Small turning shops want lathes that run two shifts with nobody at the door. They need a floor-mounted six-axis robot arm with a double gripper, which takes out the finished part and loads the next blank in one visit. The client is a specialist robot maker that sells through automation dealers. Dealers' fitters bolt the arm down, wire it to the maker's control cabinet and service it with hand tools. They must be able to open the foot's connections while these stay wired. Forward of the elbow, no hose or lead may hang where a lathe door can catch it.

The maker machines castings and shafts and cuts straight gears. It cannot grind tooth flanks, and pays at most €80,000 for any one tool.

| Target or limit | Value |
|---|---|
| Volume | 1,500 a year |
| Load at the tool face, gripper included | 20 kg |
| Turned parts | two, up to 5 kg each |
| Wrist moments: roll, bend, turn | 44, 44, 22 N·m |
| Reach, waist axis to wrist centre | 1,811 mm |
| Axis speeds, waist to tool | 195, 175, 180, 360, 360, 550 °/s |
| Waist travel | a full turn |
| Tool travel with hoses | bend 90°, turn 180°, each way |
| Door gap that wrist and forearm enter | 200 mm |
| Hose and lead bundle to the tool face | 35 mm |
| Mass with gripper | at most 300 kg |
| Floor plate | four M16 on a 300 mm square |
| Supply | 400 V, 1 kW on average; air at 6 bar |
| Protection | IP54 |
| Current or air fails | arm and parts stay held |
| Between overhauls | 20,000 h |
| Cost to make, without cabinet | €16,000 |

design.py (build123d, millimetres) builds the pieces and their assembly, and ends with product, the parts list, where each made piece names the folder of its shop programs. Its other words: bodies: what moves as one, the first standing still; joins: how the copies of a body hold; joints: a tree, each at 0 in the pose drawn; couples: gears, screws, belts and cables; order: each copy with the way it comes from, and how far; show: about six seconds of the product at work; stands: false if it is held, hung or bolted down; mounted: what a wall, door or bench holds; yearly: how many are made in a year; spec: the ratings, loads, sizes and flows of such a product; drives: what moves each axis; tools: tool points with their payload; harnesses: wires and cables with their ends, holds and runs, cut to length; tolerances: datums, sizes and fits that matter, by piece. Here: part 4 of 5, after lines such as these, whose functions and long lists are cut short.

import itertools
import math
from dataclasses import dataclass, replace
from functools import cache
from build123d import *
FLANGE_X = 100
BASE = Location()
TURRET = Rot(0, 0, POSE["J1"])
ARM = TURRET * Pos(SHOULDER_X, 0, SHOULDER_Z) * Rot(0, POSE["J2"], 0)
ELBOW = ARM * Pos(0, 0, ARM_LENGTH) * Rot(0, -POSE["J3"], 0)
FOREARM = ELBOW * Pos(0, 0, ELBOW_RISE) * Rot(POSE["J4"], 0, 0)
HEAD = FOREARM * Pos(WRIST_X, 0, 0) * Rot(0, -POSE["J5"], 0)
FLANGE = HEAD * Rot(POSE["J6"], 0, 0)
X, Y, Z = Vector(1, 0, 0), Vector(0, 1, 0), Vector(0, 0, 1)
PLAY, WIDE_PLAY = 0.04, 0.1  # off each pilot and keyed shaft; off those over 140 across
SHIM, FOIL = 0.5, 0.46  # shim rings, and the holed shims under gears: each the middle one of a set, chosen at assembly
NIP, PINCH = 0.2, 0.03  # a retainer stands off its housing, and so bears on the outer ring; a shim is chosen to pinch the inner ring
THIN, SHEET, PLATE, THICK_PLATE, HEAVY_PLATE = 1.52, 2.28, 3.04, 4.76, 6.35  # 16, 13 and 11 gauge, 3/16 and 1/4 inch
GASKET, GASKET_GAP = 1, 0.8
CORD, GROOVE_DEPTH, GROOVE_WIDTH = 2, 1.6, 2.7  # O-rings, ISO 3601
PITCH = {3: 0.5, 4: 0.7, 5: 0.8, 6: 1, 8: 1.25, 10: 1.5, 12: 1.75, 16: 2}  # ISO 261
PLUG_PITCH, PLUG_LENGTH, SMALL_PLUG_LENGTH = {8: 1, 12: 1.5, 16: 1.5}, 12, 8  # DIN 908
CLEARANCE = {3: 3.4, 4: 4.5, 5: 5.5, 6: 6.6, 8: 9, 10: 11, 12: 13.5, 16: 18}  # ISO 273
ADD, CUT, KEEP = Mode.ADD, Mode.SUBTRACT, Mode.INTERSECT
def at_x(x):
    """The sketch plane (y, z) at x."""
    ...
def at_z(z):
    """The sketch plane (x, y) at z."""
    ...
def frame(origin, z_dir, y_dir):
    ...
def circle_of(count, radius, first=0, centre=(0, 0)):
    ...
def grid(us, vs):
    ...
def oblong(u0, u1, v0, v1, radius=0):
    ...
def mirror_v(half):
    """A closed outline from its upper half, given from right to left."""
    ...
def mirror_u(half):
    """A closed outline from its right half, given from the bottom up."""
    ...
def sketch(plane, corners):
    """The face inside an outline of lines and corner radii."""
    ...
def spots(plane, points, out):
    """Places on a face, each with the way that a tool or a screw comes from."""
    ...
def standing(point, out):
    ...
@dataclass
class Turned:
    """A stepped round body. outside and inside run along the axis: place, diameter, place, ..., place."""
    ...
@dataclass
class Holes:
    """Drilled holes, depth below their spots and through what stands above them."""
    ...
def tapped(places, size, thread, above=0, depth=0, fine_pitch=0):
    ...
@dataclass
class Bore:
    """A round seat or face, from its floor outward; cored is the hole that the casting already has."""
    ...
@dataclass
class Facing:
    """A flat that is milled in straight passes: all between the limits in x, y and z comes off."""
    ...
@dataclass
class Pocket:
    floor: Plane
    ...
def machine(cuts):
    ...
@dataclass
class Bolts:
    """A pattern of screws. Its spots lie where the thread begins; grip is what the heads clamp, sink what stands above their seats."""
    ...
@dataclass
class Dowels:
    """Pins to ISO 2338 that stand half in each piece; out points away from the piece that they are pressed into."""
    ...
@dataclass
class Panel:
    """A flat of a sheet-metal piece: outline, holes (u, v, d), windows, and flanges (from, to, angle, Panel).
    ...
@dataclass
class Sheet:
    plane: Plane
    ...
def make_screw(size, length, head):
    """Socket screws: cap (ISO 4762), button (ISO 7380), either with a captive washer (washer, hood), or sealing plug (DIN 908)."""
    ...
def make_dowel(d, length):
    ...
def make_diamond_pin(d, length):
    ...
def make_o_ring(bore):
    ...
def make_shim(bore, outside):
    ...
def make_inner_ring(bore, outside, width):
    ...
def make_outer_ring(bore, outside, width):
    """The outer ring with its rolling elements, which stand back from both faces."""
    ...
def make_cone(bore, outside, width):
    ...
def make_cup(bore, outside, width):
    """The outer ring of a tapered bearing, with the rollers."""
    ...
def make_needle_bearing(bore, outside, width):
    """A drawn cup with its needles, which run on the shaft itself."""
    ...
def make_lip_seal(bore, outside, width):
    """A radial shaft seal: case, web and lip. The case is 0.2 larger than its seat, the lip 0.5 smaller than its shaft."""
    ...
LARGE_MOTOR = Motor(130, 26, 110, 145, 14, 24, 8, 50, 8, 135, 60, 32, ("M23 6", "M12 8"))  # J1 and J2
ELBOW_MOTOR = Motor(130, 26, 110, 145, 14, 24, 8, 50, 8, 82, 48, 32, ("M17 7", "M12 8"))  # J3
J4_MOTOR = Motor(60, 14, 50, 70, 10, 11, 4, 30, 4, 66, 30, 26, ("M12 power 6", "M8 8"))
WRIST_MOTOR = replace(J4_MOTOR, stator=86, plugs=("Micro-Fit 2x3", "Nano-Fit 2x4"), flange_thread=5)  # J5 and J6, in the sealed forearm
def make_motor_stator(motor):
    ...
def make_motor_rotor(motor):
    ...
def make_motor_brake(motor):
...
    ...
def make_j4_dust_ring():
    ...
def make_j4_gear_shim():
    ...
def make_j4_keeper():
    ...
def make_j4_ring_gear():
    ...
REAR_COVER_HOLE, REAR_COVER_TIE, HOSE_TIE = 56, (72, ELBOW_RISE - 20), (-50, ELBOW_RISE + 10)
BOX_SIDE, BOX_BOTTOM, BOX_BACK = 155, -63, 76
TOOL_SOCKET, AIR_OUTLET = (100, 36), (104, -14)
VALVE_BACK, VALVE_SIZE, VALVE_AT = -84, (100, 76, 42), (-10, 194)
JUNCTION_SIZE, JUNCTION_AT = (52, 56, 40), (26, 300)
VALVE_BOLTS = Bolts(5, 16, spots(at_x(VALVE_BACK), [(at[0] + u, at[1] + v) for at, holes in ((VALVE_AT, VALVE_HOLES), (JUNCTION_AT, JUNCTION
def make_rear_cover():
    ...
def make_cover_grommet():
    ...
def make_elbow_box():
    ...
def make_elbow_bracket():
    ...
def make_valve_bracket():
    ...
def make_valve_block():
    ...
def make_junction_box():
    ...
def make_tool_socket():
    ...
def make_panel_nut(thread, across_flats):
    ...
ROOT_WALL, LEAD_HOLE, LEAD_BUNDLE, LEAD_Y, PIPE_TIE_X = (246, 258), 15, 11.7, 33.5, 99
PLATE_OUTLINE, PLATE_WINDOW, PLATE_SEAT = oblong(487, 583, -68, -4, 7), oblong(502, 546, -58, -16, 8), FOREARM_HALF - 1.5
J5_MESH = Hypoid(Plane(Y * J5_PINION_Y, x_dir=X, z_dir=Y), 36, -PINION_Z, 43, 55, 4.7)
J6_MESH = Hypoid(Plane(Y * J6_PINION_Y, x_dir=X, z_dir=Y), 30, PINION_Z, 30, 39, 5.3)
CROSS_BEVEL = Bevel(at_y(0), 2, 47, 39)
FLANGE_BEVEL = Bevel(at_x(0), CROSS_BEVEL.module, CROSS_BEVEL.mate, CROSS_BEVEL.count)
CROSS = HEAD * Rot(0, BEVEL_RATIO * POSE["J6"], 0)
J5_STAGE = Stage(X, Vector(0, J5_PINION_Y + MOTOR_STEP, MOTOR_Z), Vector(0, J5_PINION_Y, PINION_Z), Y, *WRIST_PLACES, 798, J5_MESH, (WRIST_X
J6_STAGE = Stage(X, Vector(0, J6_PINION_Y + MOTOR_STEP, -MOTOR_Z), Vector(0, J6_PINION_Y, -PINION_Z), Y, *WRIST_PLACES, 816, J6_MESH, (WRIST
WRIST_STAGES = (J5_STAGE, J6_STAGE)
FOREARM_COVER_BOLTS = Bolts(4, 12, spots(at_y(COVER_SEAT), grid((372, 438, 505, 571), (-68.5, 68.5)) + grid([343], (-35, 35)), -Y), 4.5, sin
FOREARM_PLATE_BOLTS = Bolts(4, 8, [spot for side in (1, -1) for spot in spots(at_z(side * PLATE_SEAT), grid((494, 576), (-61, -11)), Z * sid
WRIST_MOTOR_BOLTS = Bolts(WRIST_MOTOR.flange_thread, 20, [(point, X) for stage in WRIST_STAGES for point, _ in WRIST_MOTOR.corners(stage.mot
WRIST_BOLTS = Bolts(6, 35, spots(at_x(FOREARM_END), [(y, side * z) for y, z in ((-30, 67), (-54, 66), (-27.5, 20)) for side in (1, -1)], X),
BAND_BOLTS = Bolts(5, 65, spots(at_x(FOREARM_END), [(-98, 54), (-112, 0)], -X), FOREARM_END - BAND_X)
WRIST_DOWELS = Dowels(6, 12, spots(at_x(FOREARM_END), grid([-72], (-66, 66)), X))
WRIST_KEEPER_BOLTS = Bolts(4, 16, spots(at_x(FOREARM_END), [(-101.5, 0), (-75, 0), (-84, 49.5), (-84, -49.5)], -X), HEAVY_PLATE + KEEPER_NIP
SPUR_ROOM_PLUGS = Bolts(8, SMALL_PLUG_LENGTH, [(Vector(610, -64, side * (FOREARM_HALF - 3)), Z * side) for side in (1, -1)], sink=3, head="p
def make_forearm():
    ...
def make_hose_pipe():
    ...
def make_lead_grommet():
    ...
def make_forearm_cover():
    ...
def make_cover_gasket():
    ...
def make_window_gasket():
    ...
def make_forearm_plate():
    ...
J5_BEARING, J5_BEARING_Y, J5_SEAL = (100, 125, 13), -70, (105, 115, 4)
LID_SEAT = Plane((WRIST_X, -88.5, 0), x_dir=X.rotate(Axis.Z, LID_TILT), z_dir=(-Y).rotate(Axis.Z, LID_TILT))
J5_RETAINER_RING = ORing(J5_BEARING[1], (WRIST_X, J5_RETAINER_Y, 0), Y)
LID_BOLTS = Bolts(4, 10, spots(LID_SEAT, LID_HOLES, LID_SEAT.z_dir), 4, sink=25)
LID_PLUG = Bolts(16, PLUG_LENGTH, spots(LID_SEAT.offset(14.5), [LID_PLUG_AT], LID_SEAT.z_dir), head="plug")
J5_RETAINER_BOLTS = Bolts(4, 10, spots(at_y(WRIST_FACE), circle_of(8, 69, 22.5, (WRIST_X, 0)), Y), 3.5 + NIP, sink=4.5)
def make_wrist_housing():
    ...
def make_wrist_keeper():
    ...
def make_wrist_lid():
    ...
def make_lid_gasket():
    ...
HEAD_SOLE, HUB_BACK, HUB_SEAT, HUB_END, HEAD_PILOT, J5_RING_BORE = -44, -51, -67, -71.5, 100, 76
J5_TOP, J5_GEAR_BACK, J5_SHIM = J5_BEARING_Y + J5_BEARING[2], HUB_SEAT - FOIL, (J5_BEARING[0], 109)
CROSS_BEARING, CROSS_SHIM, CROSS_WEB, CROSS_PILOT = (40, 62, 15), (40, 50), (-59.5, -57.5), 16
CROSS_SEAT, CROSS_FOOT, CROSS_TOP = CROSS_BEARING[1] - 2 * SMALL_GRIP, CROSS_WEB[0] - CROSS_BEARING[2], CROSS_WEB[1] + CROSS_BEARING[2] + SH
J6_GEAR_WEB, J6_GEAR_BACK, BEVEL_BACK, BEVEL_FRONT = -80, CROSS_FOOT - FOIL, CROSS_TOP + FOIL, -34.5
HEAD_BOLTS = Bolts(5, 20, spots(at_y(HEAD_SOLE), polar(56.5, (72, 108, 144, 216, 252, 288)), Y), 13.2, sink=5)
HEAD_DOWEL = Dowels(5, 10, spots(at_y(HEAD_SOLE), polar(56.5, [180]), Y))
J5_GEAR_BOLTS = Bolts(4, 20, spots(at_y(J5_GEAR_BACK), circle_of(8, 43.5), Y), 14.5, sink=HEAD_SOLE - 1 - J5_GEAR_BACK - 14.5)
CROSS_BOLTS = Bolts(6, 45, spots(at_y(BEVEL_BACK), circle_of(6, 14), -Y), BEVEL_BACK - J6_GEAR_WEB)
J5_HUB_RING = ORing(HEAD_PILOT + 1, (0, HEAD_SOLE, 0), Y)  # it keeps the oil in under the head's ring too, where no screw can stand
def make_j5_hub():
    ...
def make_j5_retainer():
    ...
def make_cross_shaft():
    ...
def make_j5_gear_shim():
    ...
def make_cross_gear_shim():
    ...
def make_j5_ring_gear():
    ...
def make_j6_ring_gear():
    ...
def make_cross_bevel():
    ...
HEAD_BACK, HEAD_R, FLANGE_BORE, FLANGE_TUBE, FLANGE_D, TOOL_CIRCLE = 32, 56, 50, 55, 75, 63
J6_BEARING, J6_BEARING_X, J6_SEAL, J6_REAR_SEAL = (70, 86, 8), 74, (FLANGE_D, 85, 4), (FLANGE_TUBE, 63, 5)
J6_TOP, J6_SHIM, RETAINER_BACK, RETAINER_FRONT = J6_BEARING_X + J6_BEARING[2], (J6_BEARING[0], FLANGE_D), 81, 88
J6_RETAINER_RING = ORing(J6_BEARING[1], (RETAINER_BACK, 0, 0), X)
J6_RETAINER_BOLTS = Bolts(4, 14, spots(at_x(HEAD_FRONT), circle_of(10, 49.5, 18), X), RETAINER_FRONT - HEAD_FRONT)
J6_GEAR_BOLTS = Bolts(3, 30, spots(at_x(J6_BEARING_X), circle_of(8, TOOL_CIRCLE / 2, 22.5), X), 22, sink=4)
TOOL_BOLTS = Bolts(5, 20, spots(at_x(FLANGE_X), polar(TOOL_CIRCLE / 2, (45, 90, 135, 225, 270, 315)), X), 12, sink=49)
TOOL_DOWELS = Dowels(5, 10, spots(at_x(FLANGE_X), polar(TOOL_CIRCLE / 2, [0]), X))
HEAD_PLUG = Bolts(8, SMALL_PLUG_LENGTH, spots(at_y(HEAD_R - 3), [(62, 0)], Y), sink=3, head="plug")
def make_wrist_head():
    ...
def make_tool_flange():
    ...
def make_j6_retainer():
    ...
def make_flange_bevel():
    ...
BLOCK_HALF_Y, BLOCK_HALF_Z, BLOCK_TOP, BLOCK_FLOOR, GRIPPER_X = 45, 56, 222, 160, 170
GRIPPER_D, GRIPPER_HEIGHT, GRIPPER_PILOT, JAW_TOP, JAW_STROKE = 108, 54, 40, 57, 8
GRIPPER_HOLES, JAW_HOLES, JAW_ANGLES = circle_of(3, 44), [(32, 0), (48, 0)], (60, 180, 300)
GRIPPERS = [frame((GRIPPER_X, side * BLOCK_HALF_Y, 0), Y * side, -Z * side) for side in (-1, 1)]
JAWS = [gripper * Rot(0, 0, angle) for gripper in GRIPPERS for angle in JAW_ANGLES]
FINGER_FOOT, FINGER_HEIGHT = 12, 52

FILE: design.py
FINGER_PLAN = mirror_v([(55.5, 16, 4), (15, 16, 4), (7, 3, 2)])
FINGER_POST = mirror_v([(24, 16, 6), (15, 16, 4), (7, 3, 2)])
BLOCK_OUTLINE = oblong(-BLOCK_HALF_Y, BLOCK_HALF_Y, -BLOCK_HALF_Z, BLOCK_HALF_Z)
GROMMET_D, GROMMET_X = 25, 112
SILENCER_AT = (190, -20, BLOCK_HALF_Z)  # it vents the room in the block; the grippers exhaust at their valves

GRIPPER_BOLTS = Bolts(6, 50, [spot for gripper in GRIPPERS for spot in spots(Plane(gripper), GRIPPER_HOLES, Plane(gripper).z_dir)], 41, sink=13)
FINGER_BOLTS = Bolts(6, 20, [spot for jaw in JAWS for spot in spots(Plane(jaw).offset(JAW_TOP), JAW_HOLES, Plane(jaw).z_dir)], FINGER_FOOT)
BLOCK_LID_BOLTS = Bolts(4, 10, spots(at_x(BLOCK_TOP), grid((-39, 39), (-50, 50)), X), THIN, head="button")
TOOL_BLOCK_CUTS = [
    Pocket(at_x(BLOCK_FLOOR), oblong(-31, 31, -44, 44, 10), X, BLOCK_TOP - BLOCK_FLOOR),  # room for the hoses
    Bore((GROMMET_X + 8, 0, 0), X, 48, BLOCK_FLOOR - GROMMET_X - 8),
    TOOL_BOLTS.spot_faces(),
    TOOL_BOLTS.clear_from_joint(),
    BLOCK_LID_BOLTS.tapped(),
    Bore((FLANGE_X, 0, 0), -X, FLANGE_D, 3, fit=True),
    Holes([(Vector(FLANGE_X, 0, 0), -X)], GROMMET_D, BLOCK_FLOOR - FLANGE_X + 1, flat=True),
    TOOL_DOWELS.holes(-1),
    *[Bore((GRIPPER_X, side * 29, 0), Y * side, GRIPPER_PILOT, BLOCK_HALF_Y - 29, fit=True) for side in (-1, 1)],
    GRIPPER_BOLTS.tapped(),
    tapped([(Vector(SILENCER_AT), Z)], 12, 16),
]


def make_tool_block():
    with BuildPart() as block:
        extrude(sketch(at_x(BLOCK_TOP), BLOCK_OUTLINE), BLOCK_TOP - FLANGE_X + 3, -X)
        machine(TOOL_BLOCK_CUTS)
    return block.part


BLOCK_LID = Sheet(at_x(BLOCK_TOP), THIN, Panel([(y, z, 2) for y, z, _ in BLOCK_OUTLINE], BLOCK_LID_BOLTS.holes_in(at_x(0))))


def make_block_lid():
    with BuildPart() as lid:
        BLOCK_LID.fold()
    return lid.part


def make_hose_grommet():
    with BuildPart() as grommet:
        Turned(X, (FLANGE_X - 3, GROMMET_D + 8, FLANGE_X, GROMMET_D + 0.5, GROMMET_X + 8, GROMMET_D + 3, GROMMET_X + 11), (FLANGE_X - 3, 18, GROMMET_X - 6, 11.8, GROMMET_X + 6, 20, GROMMET_X + 11), edge=1).revolve()
    return grommet.part


def make_silencer():
    with BuildPart() as silencer:
        Turned(Z, (-9, 12, 0, 17, 24), (-9, 6, 20, 0, 24)).revolve()
    return silencer.part


def jaw_section(gap=0):
    return mirror_u([(12 + gap, 38 - gap), (12 + gap, 46 + gap), (8 + gap, 46 + gap), (8 + gap, JAW_TOP)])


@cache
def make_gripper_body():
    with BuildPart() as body:
        Turned(Z, (-4, GRIPPER_PILOT - PLAY, 0, GRIPPER_D, GRIPPER_HEIGHT), edge=1).revolve()
        for angle in JAW_ANGLES:
            extrude(Rot(0, 0, angle) * sketch(at_x(18), jaw_section(0.05)), 50, X.rotate(Axis.Z, angle), mode=CUT)
            extrude(Rot(0, 0, angle + 60) * sketch(at_z(GRIPPER_BOLTS.grip), [(30, 0, 10), (56, -40), (56, 40)]), 20, Z, mode=CUT)
        with Locations(GRIPPER_HOLES):
            Hole(CLEARANCE[6] / 2)
        machine([Holes(spots(at_z(GRIPPER_HEIGHT), circle_of(3, 22), Z), 8, 6)])
    return body.part


@cache
def make_gripper_jaw():
    with BuildPart() as jaw:
        extrude(sketch(at_x(20), jaw_section()), 35, X)
        machine([tapped(spots(at_z(JAW_TOP), JAW_HOLES, Z), 6, 10)])
    return jaw.part


FINGER_CUTS = [Facing((5, 60, -20, 20, -2, 0), -Z, X), Holes(spots(Plane.XY, JAW_HOLES, -Z), CLEARANCE[6], FINGER_FOOT + 0.5)]


def finger_body():
    with BuildPart() as body:
        extrude(sketch(at_z(-1), FINGER_PLAN), FINGER_FOOT + 1, Z)
        extrude(sketch(Plane.XY, FINGER_POST), FINGER_HEIGHT, Z)
        fillet(body.edges().group_by(Axis.Z)[-1], 1.5)
    return body.part


@cache
def make_finger():
    with BuildPart() as finger:
        add(finger_body())
        machine(FINGER_CUTS)
    return finger.part


# ---------------------------------------------------------------- fasteners, bearings and seals by their place in the robot
# Cap screws are of class 12.9. All screws but those of the earth and the battery lid go in with thread locker
FASTENERS = {  # name: body, frame, pattern
    "J1 carrier screw": ("base", BASE, J1_CARRIER_BOLTS),
    "Base dowel": ("base", BASE, BASE_DOWEL),
    "Connector plate screw": ("base", BASE, PANEL_BOLTS),
    "Socket screw": ("base", BASE, SOCKET_BOLTS),
    "Battery case screw": ("base", BASE, BATTERY_CASE_BOLTS),
    "Battery lid screw": ("base", BASE, BATTERY_LID_BOLTS),
    "Shelf screw": ("base", BASE, SHELF_BOLTS),
    "Board screw": ("base", BASE, BOARD_BOLTS),
    "Earth screw": ("base", BASE, EARTH_BOLT),
    "Shelf earth screw": ("base", BASE, SHELF_EARTH_BOLT),
    "Anchor screw": ("base", BASE, ANCHOR_BOLTS),
    "J1 inlet plug": ("base", BASE, BASE_PLUG),
    "J1 upper case screw": ("turret", TURRET, J1_UPPER_BOLTS),
    "J1 lower case screw": ("turret", TURRET, J1_LOWER_BOLTS),
    "Turret dowel": ("turret", TURRET, TURRET_DOWEL),
    "Centre gear screw": ("J1 gear", TURRET, CENTRE_GEAR_BOLTS),
    "J1 motor screw": ("turret", TURRET, J1_MOTOR_BOLTS),
    "J1 pinion screw": ("J1 rotor", TURRET, J1_PINION_BOLT),
    "J1 grease plug": ("turret", TURRET, J1_PLUGS),
    "J2 case screw": ("turret", TURRET, J2_CASE_BOLTS),
    "J2 motor screw": ("turret", TURRET, J2_MOTOR_BOLTS),
    "J2 input screw": ("J2 rotor", TURRET, J2_INPUT_BOLT),
    "Mast screw": ("turret", TURRET, MAST_BOLTS),
    "Hood plate screw": ("turret", TURRET, HOOD_PLATE_BOLTS),
    "Turret cover screw": ("turret", TURRET, TURRET_COVER_BOLTS),

    "Cable plate screw": ("turret", TURRET, CABLE_PLATE_BOLTS),
    "Turret hood screw": ("turret", TURRET, TURRET_HOOD_BOLTS),
    "Hood tab screw": ("turret", TURRET, HOOD_STAY_BOLT),
    "J2 outer screw": ("lower arm", ARM, J2_OUTER_BOLTS),
    "J2 inner screw": ("lower arm", ARM, J2_INNER_BOLTS),
    "Arm dowel": ("lower arm", ARM, ARM_DOWEL),
    "Buffer screw": ("lower arm", ARM, BUFFER_BOLT),
    "J2 grease plug": ("lower arm", ARM, HUB_PLUGS),
    "J3 grease plug": ("lower arm", ARM, ARM_PLUGS),
    "Arm cover screw": ("lower arm", ARM, ARM_COVER_BOLTS),
    "Arm earth screw": ("lower arm", ARM, ARM_EARTH_BOLT),
    "J3 case screw": ("lower arm", ARM, J3_CASE_BOLTS),
    "J3 carrier screw": ("elbow", ELBOW, J3_CARRIER_BOLTS),
    "Elbow dowel": ("elbow", ELBOW, ELBOW_DOWEL),
    "J3 motor screw": ("elbow", ELBOW, J3_MOTOR_BOLTS),
    "J3 input screw": ("J3 rotor", ELBOW, J3_INPUT_BOLT),
    "Elbow hood screw": ("elbow", ELBOW, ELBOW_HOOD_BOLTS),
    "J4 cap screw": ("elbow", ELBOW, J4_CAP_BOLTS),
    "Rear cover screw": ("elbow", ELBOW, REAR_COVER_BOLTS),
    "Motor plate screw": ("elbow", ELBOW, MOTOR_PLATE_BOLTS),
    "Motor plate dowel": ("elbow", ELBOW, MOTOR_PLATE_DOWELS),
    "J4 motor screw": ("elbow", ELBOW, J4_MOTOR_BOLTS),
    "J4 keeper screw": ("elbow", ELBOW, J4_KEEPER_BOLTS),
    "J4 pinion screw": ("J4 rotor", ELBOW, J4_STAGE.pinion_bolt()),
    "J4 wheel screw": ("J4 hypoid", ELBOW, J4_STAGE.wheel_bolt()),
    "Elbow box screw": ("elbow", ELBOW, ELBOW_BOX_BOLTS),
    "Elbow bracket screw": ("elbow", ELBOW, ELBOW_BRACKET_BOLTS),
    "Valve bracket screw": ("elbow", ELBOW, VALVE_BRACKET_BOLTS),
    "Valve screw": ("elbow", ELBOW, VALVE_BOLTS),
    "Equipment screw": ("elbow", ELBOW, EQUIPMENT_BOLTS),
    "Cheek screw": ("elbow", ELBOW, CHEEK_BOLT),
    "J3 inlet plug": ("elbow", ELBOW, ELBOW_PLUG),
    "J4 oil plug": ("elbow", ELBOW, J4_OIL_PLUGS),
    "Forearm screw": ("forearm", FOREARM, FOREARM_BOLTS),
    "Forearm dowel": ("forearm", FOREARM, FOREARM_DOWEL),
    "J4 gear screw": ("forearm", FOREARM, J4_GEAR_BOLTS),
    "J4 clamp screw": ("forearm", FOREARM, J4_CLAMP_BOLTS),
    "Forearm cover screw": ("forearm", FOREARM, FOREARM_COVER_BOLTS),
    "Forearm plate screw": ("forearm", FOREARM, FOREARM_PLATE_BOLTS),
    "Wrist motor screw": ("forearm", FOREARM, WRIST_MOTOR_BOLTS),
    "Wrist screw": ("forearm", FOREARM, WRIST_BOLTS),
    "Band screw": ("forearm", FOREARM, BAND_BOLTS),
    "Wrist dowel": ("forearm", FOREARM, WRIST_DOWELS),
    "Wrist keeper screw": ("forearm", FOREARM, WRIST_KEEPER_BOLTS),
    "J5 pinion screw": ("J5 rotor", FOREARM, J5_STAGE.pinion_bolt()),
    "J6 pinion screw": ("J6 rotor", FOREARM, J6_STAGE.pinion_bolt()),
    "J5 wheel screw": ("J5 hypoid", FOREARM, J5_STAGE.wheel_bolt()),
    "J6 wheel screw": ("J6 hypoid", FOREARM, J6_STAGE.wheel_bolt()),
    "Lid screw": ("forearm", FOREARM, LID_BOLTS),
    "Wrist oil plug": ("forearm", FOREARM, LID_PLUG),
    "Spur room plug": ("forearm", FOREARM, SPUR_ROOM_PLUGS),
    "Head plug": ("wrist head", HEAD, HEAD_PLUG),
    "J5 retainer screw": ("forearm", FOREARM, J5_RETAINER_BOLTS),
    "Head screw": ("wrist head", HEAD, HEAD_BOLTS),
    "Head dowel": ("wrist head", HEAD, HEAD_DOWEL),
    "J5 gear screw": ("wrist head", HEAD, J5_GEAR_BOLTS),
    "Cross shaft screw": ("cross shaft", CROSS, CROSS_BOLTS),
    "J6 retainer screw": ("wrist head", HEAD, J6_RETAINER_BOLTS),
    "J6 gear screw": ("flange", FLANGE, J6_GEAR_BOLTS),
    "Tool screw": ("flange", FLANGE, TOOL_BOLTS),
    "Tool dowel": ("flange", FLANGE, TOOL_DOWELS),
    "Gripper screw": ("flange", FLANGE, GRIPPER_BOLTS),
    "Block lid screw": ("flange", FLANGE, BLOCK_LID_BOLTS),
    "Finger screw": (None, FLANGE, FINGER_BOLTS),
}
STAGES = {"J4": (ELBOW, J4_STAGE, "elbow", "Elbow casing-1"), "J5": (FOREARM, J5_STAGE, "forearm", "Wrist housing-1"), "J6": (FOREARM, J6_STAGE, "forearm", "Wrist housing-1")}
MOTOR_PLACES = {
    "Large motor": [TURRET * J1_MOTOR, TURRET * J2_MOTOR],
    "Elbow motor": [ELBOW * J3_MOTOR],
    "J4 motor": [ELBOW * J4_STAGE.motor()],
    "Wrist motor": [FOREARM * stage.motor() for stage in WRIST_STAGES],
}
BEARING_PLACES = {
    "Centre bearing": (CENTRE_BEARING, [TURRET * Pos(0, 0, CENTRE_BEARING_Z)]),
    "J4 front bearing": (J4_FRONT_BEARING, [FOREARM * standing(X * J4_FRONT_X, X)]),
    "J4 rear bearing": (J4_REAR_BEARING, [FOREARM * standing(X * J4_REAR_X, X)]),
    "Tail bearing": (PINION_BEARING, [link * stage.shaft(stage.tail + PINION_BEARING[2]) * Rot(180, 0, 0) for link, stage, *_ in STAGES.values()]),
    "Nose bearing": (PINION_BEARING, [link * stage.shaft(stage.nose) for link, stage, *_ in STAGES.values()]),
    "J5 bearing": (J5_BEARING, [HEAD * standing(Y * J5_BEARING_Y, Y)]),
    "Cross bearing": (CROSS_BEARING, [HEAD * standing(Y * y, Y * side) for y, side in zip(CROSS_WEB, (-1, 1))]),
    "J6 bearing": (J6_BEARING, [HEAD * standing(X * J6_BEARING_X, X)]),
}


def fasteners(name):
    _, link, pattern = FASTENERS[name]
    if isinstance(pattern, Dowels) and pattern.diamond:
        return [link * Location(Plane(at, at - out * at.dot(out), out)) * make_diamond_pin(pattern.d, pattern.length) for at, out in pattern.seats()]
    piece = make_dowel(pattern.d, pattern.length) if isinstance(pattern, Dowels) else make_screw(pattern.size, pattern.length, pattern.head)
    return [link * standing(*seat) * piece for seat in pattern.seats()]


def rings(name, make_ring):
    sizes, places = BEARING_PLACES[name]
    return [place * make_ring(*sizes) for place in places]


def on_panel(spot):
    return frame((PANEL_FACE, *spot), -X, Z)


def on_box(spot, below=0):
    return ELBOW * standing((spot[0], BOX_SIDE - below, spot[1]), Y)


if __name__ == "__main__":
    assembly = Compound(children=[
        BASE * make_base(),  # Base-1
        BASE * make_cable_pipe(),  # Cable pipe-1
        BASE * make_connector_plate(),  # Connector plate-1
        BASE * make_panel_gasket(),  # Panel gasket-1
        on_panel(POWER_SOCKET) * make_panel_socket(*SIZE_16B),  # Power socket-1
        on_panel(SIGNAL_SOCKET) * make_panel_socket(*SIZE_6B),  # Signal socket-1
        on_panel(BATTERY) * make_battery_case(),  # Battery case-1
        on_panel(BATTERY) * make_battery_lid(),  # Battery lid-1
        *[on_panel(BATTERY) * Pos(u, v, 9 - CELL_LENGTH * (u == v)) * Rot(180 * (u != v), 0, 0) * make_cell() for u, v in CELLS],  # Cell
        on_panel(AIR_INLET) * make_air_union(),  # Air union-1
        on_panel(AIR_INLET) * Pos(0, 0, -THICK_PLATE - 5) * make_panel_nut(10, 16),  # Union nut-1
        BASE * make_base_shelf(),  # Base shelf-1
        BASE * make_cable_anchor(),  # Cable anchor-1
        Pos(*BOARD_AT, BOARD_Z) * make_encoder_board(),  # Encoder board-1
        *[Pos(x, y, BOARD_Z - SPACER) * make_board_spacer() for x, y in BOARD_POSTS],  # Board spacer
        BASE * make_j1_reducer_carrier(),  # J1 reducer carrier-1
        TURRET * make_j1_reducer_case(),  # J1 reducer case-1
        TURRET * make_j1_reducer_input(),  # J1 reducer input-1
        BASE * J1_CARRIER_RING.place() * make_o_ring(J1_CARRIER_RING.bore),  # J1 carrier O-ring-1
        TURRET * J1_CASE_RING.place() * make_o_ring(J1_CASE_RING.bore),  # J1 case O-ring-1
        TURRET * make_centre_gear(),  # Centre gear-1
        TURRET * J1_ROTOR * make_j1_pinion(),  # J1 pinion-1
        TURRET * standing(Z * (PIPE_SEAL_Z + PIPE_SEAL[2]), -Z) * make_lip_seal(*PIPE_SEAL),  # Pipe seal-1
        TURRET * make_turret(),  # Turret-1
        TURRET * make_pipe_boot(),  # Pipe boot-1
        TURRET * make_turret_hood(),  # Turret hood-1
        TURRET * make_hood_plate(),  # Hood plate-1
        TURRET * standing(*HOOD_STAY_BOLT.spots[0]) * Pos(0, 0, -SHEET) * make_clinch_nut(),  # Clinch nut-1
        TURRET * make_cable_mast(),  # Cable mast-1
        TURRET * make_turret_cover(),  # Turret cover-1
        TURRET * make_cable_plate(),  # Cable plate-1
        *[TURRET * Pos(x, y, EYEBOLT_Z) * make_eyebolt() for x, y in EYEBOLT_HOLES],  # Eyebolt
        *[place * make_motor_stator(LARGE_MOTOR) for place in MOTOR_PLACES["Large motor"]],  # Large motor stator
        *[TURRET * place * make_motor_rotor(LARGE_MOTOR) for place in (J1_ROTOR, J2_MOTOR)],  # Large motor rotor
        *[place * make_motor_brake(LARGE_MOTOR) for place in MOTOR_PLACES["Large motor"]],  # Large motor brake
        *[place * make_motor_encoder(LARGE_MOTOR) for place in MOTOR_PLACES["Large motor"]],  # Large motor encoder
        *[place * LARGE_MOTOR.o_ring().place() * make_o_ring(LARGE_MOTOR.o_ring().bore) for place in MOTOR_PLACES["Large motor"] + MOTOR_PLACES["Elbow motor"]],  # Large motor O-ring
        TURRET * make_j2_reducer_case(),  # J2 reducer case-1
        ARM * make_j2_reducer_carrier(),  # J2 reducer carrier-1
        TURRET * J2_MOTOR * make_reducer_input(),  # J2 reducer input-1
        TURRET * J2_CASE_RING.place() * make_o_ring(J2_CASE_RING.bore),  # J2 case O-ring-1
        ARM * J2_CARRIER_RING.place() * make_o_ring(J2_CARRIER_RING.bore),  # J2 carrier O-ring-1
        *[ARM * ring.place() * make_o_ring(ring.bore) for ring in J2_PORT_RINGS],  # J2 port O-ring
        ARM * make_lower_arm(),  # Lower arm-1
        ARM * standing(*BUFFER_BOLT.spots[0]) * make_buffer(),  # Buffer-1
        ARM * standing((0, BUFFER_SEAT, BUFFER_Z), Y) * make_buffer_sleeve(),  # Buffer sleeve-1
        ARM * make_arm_cover(),  # Arm cover-1
        ARM * make_j3_reducer_case(),  # J3 reducer case-1
        ELBOW * make_j3_reducer_carrier(),  # J3 reducer carrier-1
        ELBOW * J3_MOTOR * make_reducer_input(),  # J3 reducer input-1
        ARM * J3_CASE_RING.place() * make_o_ring(J3_CASE_RING.bore),  # J3 case O-ring-1
        ELBOW * J3_CARRIER_RING.place() * make_o_ring(J3_CARRIER_RING.bore),  # J3 carrier O-ring-1
        ELBOW * J3_MOTOR * make_motor_stator(ELBOW_MOTOR),  # Elbow motor stator-1
        ELBOW * J3_MOTOR * make_motor_rotor(ELBOW_MOTOR),  # Elbow motor rotor-1
        ELBOW * J3_MOTOR * make_motor_brake(ELBOW_MOTOR),  # Elbow motor brake-1
        ELBOW * J3_MOTOR * make_motor_encoder(ELBOW_MOTOR),  # Elbow motor encoder-1
        ELBOW * make_elbow_casing(),  # Elbow casing-1
        ELBOW * make_pressure_ring(),  # Pressure ring-1
        ELBOW * standing(*CHEEK_BOLT.spots[0]) * make_stopper(),  # Stopper-1
        ELBOW * make_elbow_hood(),  # Elbow hood-1
        ELBOW * make_elbow_box(),  # Elbow box-1
        on_box(TOOL_SOCKET) * make_tool_socket(),  # Tool socket-1
        on_box(TOOL_SOCKET, SHEET + 5) * make_panel_nut(20, 24),  # Socket nut-1
        on_box(AIR_OUTLET) * make_air_union(),  # Air union-2
        on_box(AIR_OUTLET, SHEET + 5) * make_panel_nut(10, 16),  # Union nut-2
        ELBOW * make_elbow_bracket(),  # Elbow bracket-1
        ELBOW * make_motor_plate(),  # Motor plate-1
        ELBOW * make_plate_gasket(),  # Plate gasket-1
        ELBOW * make_j4_cap(),  # J4 cap-1
        ELBOW * J4_CAP_RING.place() * make_o_ring(J4_CAP_RING.bore),  # J4 cap O-ring-1
        ELBOW * make_rear_cover(),  # Rear cover-1
        ELBOW * make_cover_grommet(),  # Cover grommet-1
        ELBOW * make_valve_bracket(),  # Valve bracket-1
        ELBOW * frame((VALVE_BACK, *VALVE_AT), X, Z) * make_valve_block(),  # Valve block-1
        ELBOW * frame((VALVE_BACK, *JUNCTION_AT), X, Z) * make_junction_box(),  # Junction box-1
        ELBOW * J4_STAGE.motor() * make_motor_stator(J4_MOTOR),  # J4 motor stator-1
        ELBOW * J4_STAGE.rotor() * make_motor_rotor(J4_MOTOR),  # J4 motor rotor-1
        ELBOW * J4_STAGE.motor() * make_motor_brake(J4_MOTOR),  # J4 motor brake-1
        ELBOW * J4_STAGE.motor() * make_motor_encoder(J4_MOTOR),  # J4 motor encoder-1
        *[place * make_motor_stator(WRIST_MOTOR) for place in MOTOR_PLACES["Wrist motor"]],  # Wrist motor stator
        *[FOREARM * stage.rotor() * make_motor_rotor(WRIST_MOTOR) for stage in WRIST_STAGES],  # Wrist motor rotor
        *[place * make_motor_brake(WRIST_MOTOR) for place in MOTOR_PLACES["Wrist motor"]],  # Wrist motor brake
        *[place * make_motor_encoder(WRIST_MOTOR) for place in MOTOR_PLACES["Wrist motor"]],  # Wrist motor encoder
        *[link * stage.motor() * WRIST_MOTOR.o_ring().place() * make_o_ring(WRIST_MOTOR.o_ring().bore) for link, stage, *_ in STAGES.values()],  # Wrist motor O-ring
        *[link * stage.rotor() * make_wrist_pinion() for link, stage, *_ in STAGES.values()],  # Wrist pinion
        *[link * stage.shaft(stage.wheel) * make_wrist_wheel() for link, stage, *_ in STAGES.values()],  # Wrist wheel
        ELBOW * J4_STAGE.shaft() * make_hypoid_pinion(J4_STAGE),  # J4 hypoid pinion-1
        FOREARM * J5_STAGE.shaft() * make_hypoid_pinion(J5_STAGE),  # J5 hypoid pinion-1
        FOREARM * J6_STAGE.shaft() * make_hypoid_pinion(J6_STAGE),  # J6 hypoid pinion-1
        *[link * stage.shaft(stage.tail + PINION_BEARING[2]) * make_shim(*PINION_SHIM) for link, stage, *_ in STAGES.values()],  # Tail shim
        *[link * stage.shaft(stage.nose + PINION_BEARING[2]) * make_shim(*PINION_SHIM) for link, stage, *_ in STAGES.values()],  # Nose shim
        *[link * stage.shaft(stage.nose - SHIM) * make_shim(*CUP_SHIM) for link, stage, *_ in STAGES.values()],  # Cup shim
        *[link * stage.shaft(stage.tail) * make_pinion_nut() for link, stage, *_ in STAGES.values()],  # Pinion nut
        *[link * stage.shaft(stage.needle) * make_needle_bearing(*NEEDLE_BEARING) for link, stage, *_ in STAGES.values()],  # Needle bearing
        ELBOW * make_j4_keeper(),  # J4 keeper-1
        FOREARM * make_wrist_keeper(),  # Wrist keeper-1
        FOREARM * make_j4_gear_shim(),  # J4 gear shim-1
        FOREARM * make_j4_ring_gear(),  # J4 ring gear-1
        FOREARM * make_j4_shaft(),  # J4 shaft-1
        FOREARM * make_j4_clamp_ring(),  # J4 clamp ring-1
        FOREARM * standing(X * J4_SHAFT_END, X) * make_shim(*J4_SHIM),  # J4 shim-1
        FOREARM * standing(X * DUST_RING_X, -X) * make_lip_seal(*J4_FRONT_SEAL),  # J4 front seal-1
        FOREARM * make_j4_dust_ring(),  # J4 dust ring-1
        FOREARM * standing(X * (CAP_FRONT - J4_REAR_SEAL[2]), X) * make_lip_seal(*J4_REAR_SEAL),  # J4 rear seal-1
        FOREARM * make_forearm(),  # Forearm-1
        FOREARM * make_hose_pipe(),  # Hose pipe-1
        FOREARM * make_lead_grommet(),  # Lead grommet-1
        FOREARM * make_cover_gasket(),  # Cover gasket-1
        FOREARM * make_forearm_cover(),  # Forearm cover-1
        *[FOREARM * Pos(0, 0, side * (PLATE_SEAT + GASKET_GAP / 2)) * make_window_gasket() for side in (1, -1)],  # Window gasket
        *[FOREARM * Pos(0, 0, z) * make_forearm_plate() for z in (PLATE_SEAT + GASKET_GAP, -PLATE_SEAT - GASKET_GAP - THIN)],  # Forearm plate
        FOREARM * make_wrist_housing(),  # Wrist housing-1
        FOREARM * LID_SEAT.location * make_lid_gasket(),  # Lid gasket-1
        FOREARM * LID_SEAT.location * make_wrist_lid(),  # Wrist lid-1
        FOREARM * make_j5_retainer(),  # J5 retainer-1
        FOREARM * J5_RETAINER_RING.place() * make_o_ring(J5_RETAINER_RING.bore),  # J5 retainer O-ring-1
        HEAD * standing(Y * (HUB_BACK - 1), -Y) * make_lip_seal(*J5_SEAL),  # J5 seal-1
        HEAD * make_j5_hub(),  # J5 hub-1
        HEAD * J5_HUB_RING.place() * make_o_ring(J5_HUB_RING.bore),  # J5 hub O-ring-1
        HEAD * make_j5_ring_gear(),  # J5 ring gear-1
        HEAD * make_j5_gear_shim(),  # J5 gear shim-1
        HEAD * standing(Y * J5_BEARING_Y, -Y) * make_shim(*J5_SHIM),  # J5 shim-1
        CROSS * make_j6_ring_gear(),  # J6 ring gear-1
        CROSS * make_cross_shaft(),  # Cross shaft-1
        CROSS * standing(Y * CROSS_TOP, -Y) * make_shim(*CROSS_SHIM),  # Cross shim-1
        *[CROSS * Pos(0, y) * make_cross_gear_shim() for y in (BEVEL_BACK, CROSS_FOOT)],  # Cross gear shim
        CROSS * make_cross_bevel(),  # Cross bevel gear-1
        HEAD * make_wrist_head(),  # Wrist head-1
        HEAD * make_j6_retainer(),  # J6 retainer-1
        HEAD * J6_RETAINER_RING.place() * make_o_ring(J6_RETAINER_RING.bore),  # J6 retainer O-ring-1
        HEAD * standing(X * RETAINER_FRONT, -X) * make_lip_seal(*J6_SEAL),  # J6 front seal-1
        HEAD * standing(X * (HEAD_BACK + 2), X) * make_lip_seal(*J6_REAR_SEAL),  # J6 rear seal-1
        FLANGE * make_flange_bevel(),  # Flange bevel gear-1
        FLANGE * standing(X * (J6_TOP - PINCH), X) * make_shim(*J6_SHIM),  # J6 shim-1
        FLANGE * make_tool_flange(),  # Tool flange-1
        FLANGE * make_tool_block(),  # Tool block-1
        FLANGE * make_hose_grommet(),  # Hose grommet-1
        FLANGE * make_block_lid(),  # Block lid-1
        FLANGE * Pos(SILENCER_AT) * make_silencer(),  # Silencer-1
        *[FLANGE * place * make_gripper_body() for place in GRIPPERS],  # Gripper body
        *[FLANGE * place * make_gripper_jaw() for place in JAWS],  # Gripper jaw
        *[FLANGE * place * Pos(0, 0, JAW_TOP) * make_finger() for place in JAWS],  # Finger
        *rings("Centre bearing", make_inner_ring),  # Centre bearing inner ring
        *rings("Centre bearing", make_outer_ring),  # Centre bearing outer ring
        *rings("J4 front bearing", make_inner_ring),  # J4 front bearing inner ring
        *rings("J4 front bearing", make_outer_ring),  # J4 front bearing outer ring
        *rings("J4 rear bearing", make_inner_ring),  # J4 rear bearing inner ring
        *rings("J4 rear bearing", make_outer_ring),  # J4 rear bearing outer ring
        *rings("Tail bearing", make_cone),  # Tail bearing inner ring
        *rings("Tail bearing", make_cup),  # Tail bearing outer ring
        *rings("Nose bearing", make_cone),  # Nose bearing inner ring
        *rings("Nose bearing", make_cup),  # Nose bearing outer ring
        *rings("J5 bearing", make_inner_ring),  # J5 bearing inner ring
        *rings("J5 bearing", make_outer_ring),  # J5 bearing outer ring
        *rings("Cross bearing", make_cone),  # Cross bearing inner ring
        *rings("Cross bearing", make_cup),  # Cross bearing outer ring
        *rings("J6 bearing", make_inner_ring),  # J6 bearing inner ring
        *rings("J6 bearing", make_outer_ring),  # J6 bearing outer ring
        *fasteners("J1 carrier screw"),  # J1 carrier screw
        *fasteners("Base dowel"),  # Base dowel
        *fasteners("Connector plate screw"),  # Connector plate screw
        *fasteners("Socket screw"),  # Socket screw
        *fasteners("Battery case screw"),  # Battery case screw
        *fasteners("Battery lid screw"),  # Battery lid screw
        *fasteners("Shelf screw"),  # Shelf screw
        *fasteners("Board screw"),  # Board screw
        *fasteners("Earth screw"),  # Earth screw
        *fasteners("Shelf earth screw"),  # Shelf earth screw
        *fasteners("Anchor screw"),  # Anchor screw
        *fasteners("J1 inlet plug"),  # J1 inlet plug
        *fasteners("J1 upper case screw"),  # J1 upper case screw
        *fasteners("J1 lower case screw"),  # J1 lower case screw
        *fasteners("Turret dowel"),  # Turret dowel
        *fasteners("Centre gear screw"),  # Centre gear screw
        *fasteners("J1 motor screw"),  # J1 motor screw
        *fasteners("J1 pinion screw"),  # J1 pinion screw
        *fasteners("J1 grease plug"),  # J1 grease plug
        *fasteners("J2 case screw"),  # J2 case screw
        *fasteners("J2 motor screw"),  # J2 motor screw
        *fasteners("J2 input screw"),  # J2 input screw
        *fasteners("Mast screw"),  # Mast screw
        *fasteners("Hood plate screw"),  # Hood plate screw
        *fasteners("Turret cover screw"),  # Turret cover screw
        *fasteners("Cable plate screw"),  # Cable plate screw
        *fasteners("Turret hood screw"),  # Turret hood screw
        *fasteners("Hood tab screw"),  # Hood tab screw
        *fasteners("J2 outer screw"),  # J2 outer screw
        *fasteners("J2 inner screw"),  # J2 inner screw
        *fasteners("Arm dowel"),  # Arm dowel
        *fasteners("Buffer screw"),  # Buffer screw
        *fasteners("J2 grease plug"),  # J2 grease plug
        *fasteners("J3 grease plug"),  # J3 grease plug
        *fasteners("Arm cover screw"),  # Arm cover screw
        *fasteners("Arm earth screw"),  # Arm earth screw
        *fasteners("J3 case screw"),  # J3 case screw
        *fasteners("J3 carrier screw"),  # J3 carrier screw
        *fasteners("Elbow dowel"),  # Elbow dowel
        *fasteners("J3 motor screw"),  # J3 motor screw
        *fasteners("J3 input screw"),  # J3 input screw
        *fasteners("Elbow hood screw"),  # Elbow hood screw
        *fasteners("J4 cap screw"),  # J4 cap screw
        *fasteners("Rear cover screw"),  # Rear cover screw
        *fasteners("Motor plate screw"),  # Motor plate screw
        *fasteners("Motor plate dowel"),  # Motor plate dowel
        *fasteners("J4 motor screw"),  # J4 motor screw
        *fasteners("J4 keeper screw"),  # J4 keeper screw
        *fasteners("J4 pinion screw"),  # J4 pinion screw
        *fasteners("J4 wheel screw"),  # J4 wheel screw
        *fasteners("Elbow box screw"),  # Elbow box screw
        *fasteners("Elbow bracket screw"),  # Elbow bracket screw
        *fasteners("Valve bracket screw"),  # Valve bracket screw
        *fasteners("Valve screw"),  # Valve screw
        *fasteners("Equipment screw"),  # Equipment screw
        *fasteners("Cheek screw"),  # Cheek screw
        *fasteners("J3 inlet plug"),  # J3 inlet plug
        *fasteners("J4 oil plug"),  # J4 oil plug
        *fasteners("Forearm screw"),  # Forearm screw
        *fasteners("Forearm dowel"),  # Forearm dowel
        *fasteners("J4 gear screw"),  # J4 gear screw
        *fasteners("J4 clamp screw"),  # J4 clamp screw
        *fasteners("Forearm cover screw"),  # Forearm cover screw
        *fasteners("Forearm plate screw"),  # Forearm plate screw
        *fasteners("Wrist motor screw"),  # Wrist motor screw
        *fasteners("Wrist screw"),  # Wrist screw
        *fasteners("Band screw"),  # Band screw
        *fasteners("Wrist dowel"),  # Wrist dowel
        *fasteners("Wrist keeper screw"),  # Wrist keeper screw

        *fasteners("J5 pinion screw"),  # J5 pinion screw
        *fasteners("J6 pinion screw"),  # J6 pinion screw
        *fasteners("J5 wheel screw"),  # J5 wheel screw
        *fasteners("J6 wheel screw"),  # J6 wheel screw
        *fasteners("Lid screw"),  # Lid screw
        *fasteners("Wrist oil plug"),  # Wrist oil plug
        *fasteners("Spur room plug"),  # Spur room plug
        *fasteners("Head plug"),  # Head plug
        *fasteners("J5 retainer screw"),  # J5 retainer screw
        *fasteners("Head screw"),  # Head screw
        *fasteners("Head dowel"),  # Head dowel
        *fasteners("J5 gear screw"),  # J5 gear screw
        *fasteners("Cross shaft screw"),  # Cross shaft screw
        *fasteners("J6 retainer screw"),  # J6 retainer screw
        *fasteners("J6 gear screw"),  # J6 gear screw
        *fasteners("Tool screw"),  # Tool screw
        *fasteners("Tool dowel"),  # Tool dowel
        *fasteners("Gripper screw"),  # Gripper screw
        *fasteners("Block lid screw"),  # Block lid screw
        *fasteners("Finger screw"),  # Finger screw
    ])


# ---------------------------------------------------------------- pieces
YELLOW, GREY, BLACK = "#f2cf0a paint", "#3d3e42 paint", "black paint"
IRON, CAST_ALUMINIUM, ALUMINIUM = "cast iron", "aluminium A356", "aluminium 6061-T6"
STEEL_SHEET, SHAFT_STEEL, GEAR_STEEL = "mild steel S235", "steel C45", "case-hardening steel 16MnCr5"
MADE = [  # material, finish, pieces
    (IRON, GREY, ["Base"]),
    (IRON, YELLOW, ["Turret", "Lower arm"]),
    (CAST_ALUMINIUM, YELLOW, ["Elbow casing", "Forearm", "Forearm cover", "Wrist housing", "Wrist lid", "Wrist head"]),
    ("ABS", "#f2cf0a plastic", ["Turret hood", "Elbow hood"]),
    (STEEL_SHEET, YELLOW, ["Hood plate", "Turret cover", "Cable plate", "Arm cover", "Elbow box", "Elbow bracket", "Forearm plate"]),
    (STEEL_SHEET, BLACK, ["Connector plate", "Rear cover", "Valve bracket"]),
    (STEEL_SHEET, "zinc steel", ["Base shelf", "Cable anchor", "Cable mast", "Block lid"]),
    (SHAFT_STEEL, "blackened steel", ["Cable pipe", "Buffer", "J4 shaft", "J5 hub", "Cross shaft", "Tool flange", "J6 retainer", "Finger", "Stopper", "Pressure ring", "J4 clamp ring"]),
    (STEEL_SHEET, "blackened steel", ["J4 keeper", "Wrist keeper"]),
    ("steel DC01", "steel", ["J4 gear shim", "J5 gear shim", "Cross gear shim"]),
    (GEAR_STEEL, "steel", ["Centre gear", "J1 pinion", "Wrist pinion", "Wrist wheel"]),
    (ALUMINIUM, "aluminium", ["Motor plate", "J4 cap", "Hose pipe"]),
    (ALUMINIUM, YELLOW, ["J5 retainer", "J4 dust ring"]),
    (ALUMINIUM, "#4d4a42 paint", ["Tool block"]),
    ("rubber NBR", "black rubber", ["Cover gasket", "Lid gasket", "Plate gasket", "Panel gasket", "Window gasket", "Pipe boot"]),
    ("TPU", "black rubber", ["Buffer sleeve"]),
    ("FR4", "green plastic", ["Encoder board"]),
]
GEARING = {"J1": 36.75, "J2": 156, "J3": 141, "J4": J4_MESH.count, "J5": J5_MESH.count, "J6": J6_MESH.count}  # of the cycloidal reducers and the hypoid sets
# The joints that must bear metal to metal (both ends of the forearm, bevel gear to flange) are laid in flange sealant
O_RINGS = {
    "J1 carrier": J1_CARRIER_RING, "J1 case": J1_CASE_RING,
    "J2 case": J2_CASE_RING, "J2 carrier": J2_CARRIER_RING, "J2 port": J2_PORT_RINGS[0],
    "J3 case": J3_CASE_RING, "J3 carrier": J3_CARRIER_RING,
    "J4 cap": J4_CAP_RING, "J5 retainer": J5_RETAINER_RING, "J5 hub": J5_HUB_RING, "J6 retainer": J6_RETAINER_RING,
    "Large motor": LARGE_MOTOR.o_ring(), "Wrist motor": WRIST_MOTOR.o_ring(),
}
LIP_SEALS = {  # sizes, seat
    "Pipe seal": (PIPE_SEAL, "Turret-1"),
    "J4 front seal": (J4_FRONT_SEAL, "Elbow casing-1"),
    "J4 rear seal": (J4_REAR_SEAL, "J4 cap-1"),
    "J5 seal": (J5_SEAL, "J5 retainer-1"),
    "J6 front seal": (J6_SEAL, "J6 retainer-1"),
    "J6 rear seal": (J6_REAR_SEAL, "Wrist head-1"),
}
PINION_SEATS = [(f"{axis} hypoid pinion-1", housing) for axis, (*_, housing) in STAGES.items()]
BEARINGS = {  # kind, grams, shaft and housing of each copy
    "Centre bearing": ("deep-groove ball bearing 6817 C3", 260, [("Centre gear-1", "Turret-1")]),
    "J4 front bearing": ("angular-contact ball bearing 71822 AC", 500, [("J4 shaft-1", "Elbow casing-1")]),
    "J4 rear bearing": ("sealed and greased angular-contact ball bearing 71817 AC", 270, [("J4 shaft-1", "J4 cap-1")]),
    "Tail bearing": ("tapered roller bearing 32004 X", 97, PINION_SEATS),
    "Nose bearing": ("tapered roller bearing 32004 X", 97, PINION_SEATS),
    "J5 bearing": ("preloaded crossed-roller bearing SX011820", 420, [("J5 hub-1", "Wrist housing-1")]),
    "Cross bearing": ("tapered roller bearing 32908", 160, [("Cross shaft-1", "J5 hub-1")] * 2),
    "J6 bearing": ("crossed-roller bearing RA7008C", 100, [("Tool flange-1", "Wrist head-1")]),
}


def thread(d, start, end, male=False, pitch=0):
    return {"male": male, "d": d, "pitch": pitch or PITCH[d], "from": list(start), "to": list(end)}


def threads(*patterns):
    return [thread(bolts.size, point, point - out * bolts.thread()) for bolts in patterns for point, out in bolts.spots]


def pinion_threads(stage):
    """For the wheel's screw, and for the lock nut."""
    return [thread(4, Z * stage.start, Z * (stage.start + 12)), thread(PINION_NUT[0], Z * (stage.tail - PINION_NUT[2] - 1), Z * (stage.tail + 2), True, PINION_NUT_PITCH)]


def bought(name, grams, finish="blackened steel", material="steel", threads=()):
    return {"bought": name, "grams": grams, "finish": finish, "material": material, "threads": list(threads)}


def fastener_piece(pattern):
    if isinstance(pattern, Dowels) and pattern.diamond:
        return {"bought": f"dowel pin {pattern.d}x{pattern.length} with diamond head, hardened and ground, shank p6", "material": "steel"}
    if isinstance(pattern, Dowels):
        return {"bought": f"ISO2338 {pattern.d}x{pattern.length}"}
    size = f"M{pattern.size}x{pattern.length}"
    if pattern.head in ("cap", "button"):
        return {"bought": f"{'ISO4762' if pattern.head == 'cap' else 'ISO7380'} {size}", "finish": "blackened steel"}
    plug = pattern.head == "plug"
    name = f"hexagon socket screw plug M{pattern.size}, pitch {pattern.fine_pitch()}, with sealing collar" if plug else f"{'button ' * (pattern.head == 'hood')}socket screw {size} with captive washer"
    finish = YELLOW if plug and pattern.length == SMALL_PLUG_LENGTH else "blackened steel"
    return {"bought": name, "finish": finish, "material": "steel", "threads": [thread(pattern.size, Z * 0, Z * -pattern.length, True, pattern.fine_pitch())]}


def motor_pieces(name, motor, rating, grams):
    """Every motor's nose stands in the oil or grease of its gears."""
    unit = f"AC servo motor {rating} at stall, 5000 rpm, flange {motor.square}, with oil seal, brake and absolute encoder"
    shaft_end = [thread(motor.end_thread, Z * motor.shaft_end, Z * (motor.shaft_end - 3 * motor.end_thread))]
    return {
        f"{name} stator": bought(unit, grams[0], BLACK, threads=[thread(motor.flange_thread, spot, spot - Z * motor.flange) for spot, _ in motor.corners(BASE) if motor.flange_thread]),
        f"{name} rotor": bought(unit, grams[1], "steel", threads=shaft_end),
        f"{name} brake": bought(unit, grams[2], BLACK),
        f"{name} encoder": bought(unit, grams[3], "#c01818 plastic", "PBT-GF30"),
    }


J1_REDUCER = f"hollow two-stage cycloidal reducer with main bearings, 980 N m, {GEARING['J1']}:1"
J2_REDUCER = f"three-crank cycloidal reducer with main bearings and input gear, 1600 N m, {GEARING['J2']}:1"
J3_REDUCER = f"three-crank cycloidal reducer with main bearings and input gear, 600 N m, {GEARING['J3']}:1"
HYPOID = {axis: f"lapped hypoid gear pair {stage.mesh.count}:1, ring {2 * stage.mesh.outer}" for axis, (_, stage, *_) in STAGES.items()}
BEVELS = f"lapped bevel gear pair, module {CROSS_BEVEL.module}, {CROSS_BEVEL.count} and {FLANGE_BEVEL.count} teeth"
# Without current the valves stay where they are; without air the check valves shut it in, and behind them each gripper's spring keeps the work
GRIPPER = f"pneumatic three-jaw gripper, cylinder 6 bar, {JAW_STROKE} mm a jaw, 1800 N, with grip-keeping spring 600 N and proximity switch"
BATTERY_CASE = "sealed panel battery holder for 4 C cells in series, with lid and contacts"
PIECES = {
    **{name: {"folder": name.lower().replace(" ", "_"), "material": material, "finish": finish} for material, finish, names in MADE for name in names},
    **{name: fastener_piece(pattern) for name, (_, _, pattern) in FASTENERS.items()},
    **{f"{name} O-ring": {"bought": f"ORING {ring.bore}x{CORD}"} for name, ring in O_RINGS.items()},
    **{name: {"bought": "radial shaft seal {}x{}x{} NBR".format(*sizes), "finish": "black rubber", "material": "rubber NBR"} for name, (sizes, _) in LIP_SEALS.items()},
    **{f"{name} {ring} ring": bought("{}, {}x{}x{}".format(kind, *BEARING_PLACES[name][0]), round(grams * share), "steel") for name, (kind, grams, _) in BEARINGS.items() for ring, share in (("inner", 0.4), ("outer", 0.6))},
    **motor_pieces("Large motor", LARGE_MOTOR, "400 V 2.5 kW 12 N m", (5600, 2200, 1700, 300)),
    **motor_pieces("Elbow motor", ELBOW_MOTOR, "400 V 1.3 kW 6 N m", (3100, 1400, 1400, 300)),
    **motor_pieces("J4 motor", J4_MOTOR, "400 V 0.5 kW 1.2 N m", (760, 300, 380, 60)),
    **motor_pieces("Wrist motor", WRIST_MOTOR, "400 V 0.7 kW 1.8 N m", (1030, 390, 380, 60)),
    "J1 reducer case": bought(J1_REDUCER, 8200, threads=threads(J1_UPPER_BOLTS)),
    "J1 reducer carrier": bought(J1_REDUCER, 9600, "steel", threads=threads(J1_CARRIER_BOLTS)),
    "J1 reducer input": bought(J1_REDUCER, 1700, "steel", threads=threads(CENTRE_GEAR_BOLTS)),
    "J2 reducer case": bought(J2_REDUCER, 5400),
    "J2 reducer carrier": bought(J2_REDUCER, 15000, "steel", threads=threads(J2_OUTER_BOLTS, J2_INNER_BOLTS)),
    "J2 reducer input": bought(J2_REDUCER, 620, "steel"),
    "J3 reducer case": bought(J3_REDUCER, 2400),
    "J3 reducer carrier": bought(J3_REDUCER, 4600, "steel", threads=threads(J3_CARRIER_BOLTS)),
    "J3 reducer input": bought(J3_REDUCER, 620, "steel"),
    **{f"{axis} hypoid pinion": bought(HYPOID[axis], grams, "steel", GEAR_STEEL, pinion_threads(stage)) for (axis, (_, stage, *_)), grams in zip(STAGES.items(), (220, 460, 480))},
    "J4 ring gear": bought(HYPOID["J4"], 1020, "steel", GEAR_STEEL),
    "J5 ring gear": bought(HYPOID["J5"], 410, "steel", GEAR_STEEL, threads(J5_GEAR_BOLTS)),
    "J6 ring gear": bought(HYPOID["J6"], 205, "steel", GEAR_STEEL),
    "Cross bevel gear": bought(BEVELS, 370, "steel", GEAR_STEEL, [thread(CROSS_BOLTS.size, spot, spot + Y * (BEVEL_FRONT - BEVEL_BACK)) for spot, _ in CROSS_BOLTS.spots]),
    "Flange bevel gear": bought(BEVELS, 480, "steel", GEAR_STEEL, threads(J6_GEAR_BOLTS)),
    "Needle bearing": bought("drawn-cup needle bearing HK2016, {}x{}x{}".format(*NEEDLE_BEARING), 19, "steel"),
    **{
        f"{name} shim": {"bought": f"shim ring {bore}x{outside}x{SHIM}", "finish": "steel", "material": "steel"}
        for name, (bore, outside) in {"Tail": PINION_SHIM, "Nose": PINION_SHIM, "Cup": CUP_SHIM, "Cross": CROSS_SHIM, "J4": J4_SHIM, "J5": J5_SHIM, "J6": J6_SHIM}.items()
    },
    "Pinion nut": bought("self-locking slotted bearing nut KM 4, M20x1", 19, "steel", threads=[thread(PINION_NUT[0], Z * 0, Z * -PINION_NUT[2], pitch=PINION_NUT_PITCH)]),
    "Clinch nut": bought("self-clinching nut M5", 0.8, "zinc steel", threads=[thread(5, Z * CLINCH_SHANK, Z * -CLINCH_HEIGHT)]),
    "Eyebolt": bought("eyebolt DIN 580 M10", 85, "zinc steel", threads=[thread(10, Z * 0, Z * -17, male=True)]),
    "Power socket": bought("heavy-duty bulkhead connector, size 16B, 40 crimp contacts and earth, 500 V 16 A", 210, "aluminium", "aluminium A380"),
    "Signal socket": bought("heavy-duty bulkhead connector, size 6B, 24 crimp contacts, screened", 130, "aluminium", "aluminium A380"),
    "Battery case": bought(BATTERY_CASE, 90, "black plastic", "ABS"),
    "Battery lid": bought(BATTERY_CASE, 20, "black plastic", "ABS"),
    "Cell": bought("alkaline C cell LR14, 1.5 V", 68, "steel"),
    "Air union": bought("push-in bulkhead union M10 for hose", 25, "chrome", "brass C360", [thread(10, Z * 0, Z * -12, male=True)]),
    "Union nut": {"bought": "ISO4035 M10"},
    "Board spacer": bought(f"nickel-plated brass spacer 3.2x6x{SPACER}", 1, "chrome", "brass C360"),
    "Tool socket": bought("circular panel socket, 8 contacts, thread M20x1.5", 30, "#1f4f9a plastic", "PA6-GF30", [thread(20, Z * 0, Z * -12, True, 1.5)]),
    "Socket nut": bought("lock nut M20x1.5", 8, "chrome", "brass C360", [thread(20, Z * 5, Z * 0, pitch=1.5)]),
    "Valve block": bought("valve manifold with two detented 5/2 double-solenoid valves, 24 V 1 W, each with twin pilot check valves", 620, "#5c5c50 paint", ALUMINIUM),
    "Junction box": bought("junction box for the tool's signals, IP65", 120, "#45443c plastic", "PA6-GF30"),
    "Hose grommet": bought(f"strain-relief grommet for a {GROMMET_D} hole", 9, "black rubber", "rubber NBR"),
    "Cover grommet": bought(f"open grommet for a {REAR_COVER_HOLE} hole", 5, "black rubber", "rubber NBR"),
    "Lead grommet": bought(f"cable grommet for a {LEAD_HOLE} hole", 2, "black rubber", "rubber NBR"),
    "Silencer": bought("sintered exhaust silencer M12", 35, "chrome", "brass C360", [thread(12, Z * 0, Z * -9, male=True)]),
    "Gripper body": bought(GRIPPER, 1200, "#433d38 paint", ALUMINIUM),
    "Gripper jaw": bought(GRIPPER, 90, threads=[thread(6, (x, y, JAW_TOP), (x, y, JAW_TOP - 10)) for x, y in JAW_HOLES]),
}


# ---------------------------------------------------------------- bodies, joints and drives
def copies(name):
    return [f"{name}-{k + 1}" for k in range(len(FASTENERS[name][2].spots))]


def named(text):
    """Copies from a list with commas; a name without a number means the first copy."""
    return [name if name[0] == "@" or name.rpartition("-")[2].isdigit() else f"{name}-1" for name in text.split(", ")]


def motor_case(name, number):
    return f"{name} stator-{number}, {name} brake-{number}, {name} encoder-{number}"


AXIS_MOTORS = {"J1": ("Large motor", 1), "J2": ("Large motor", 2), "J3": ("Elbow motor", 1), "J4": ("J4 motor", 1), "J5": ("Wrist motor", 1), "J6": ("Wrist motor", 2)}
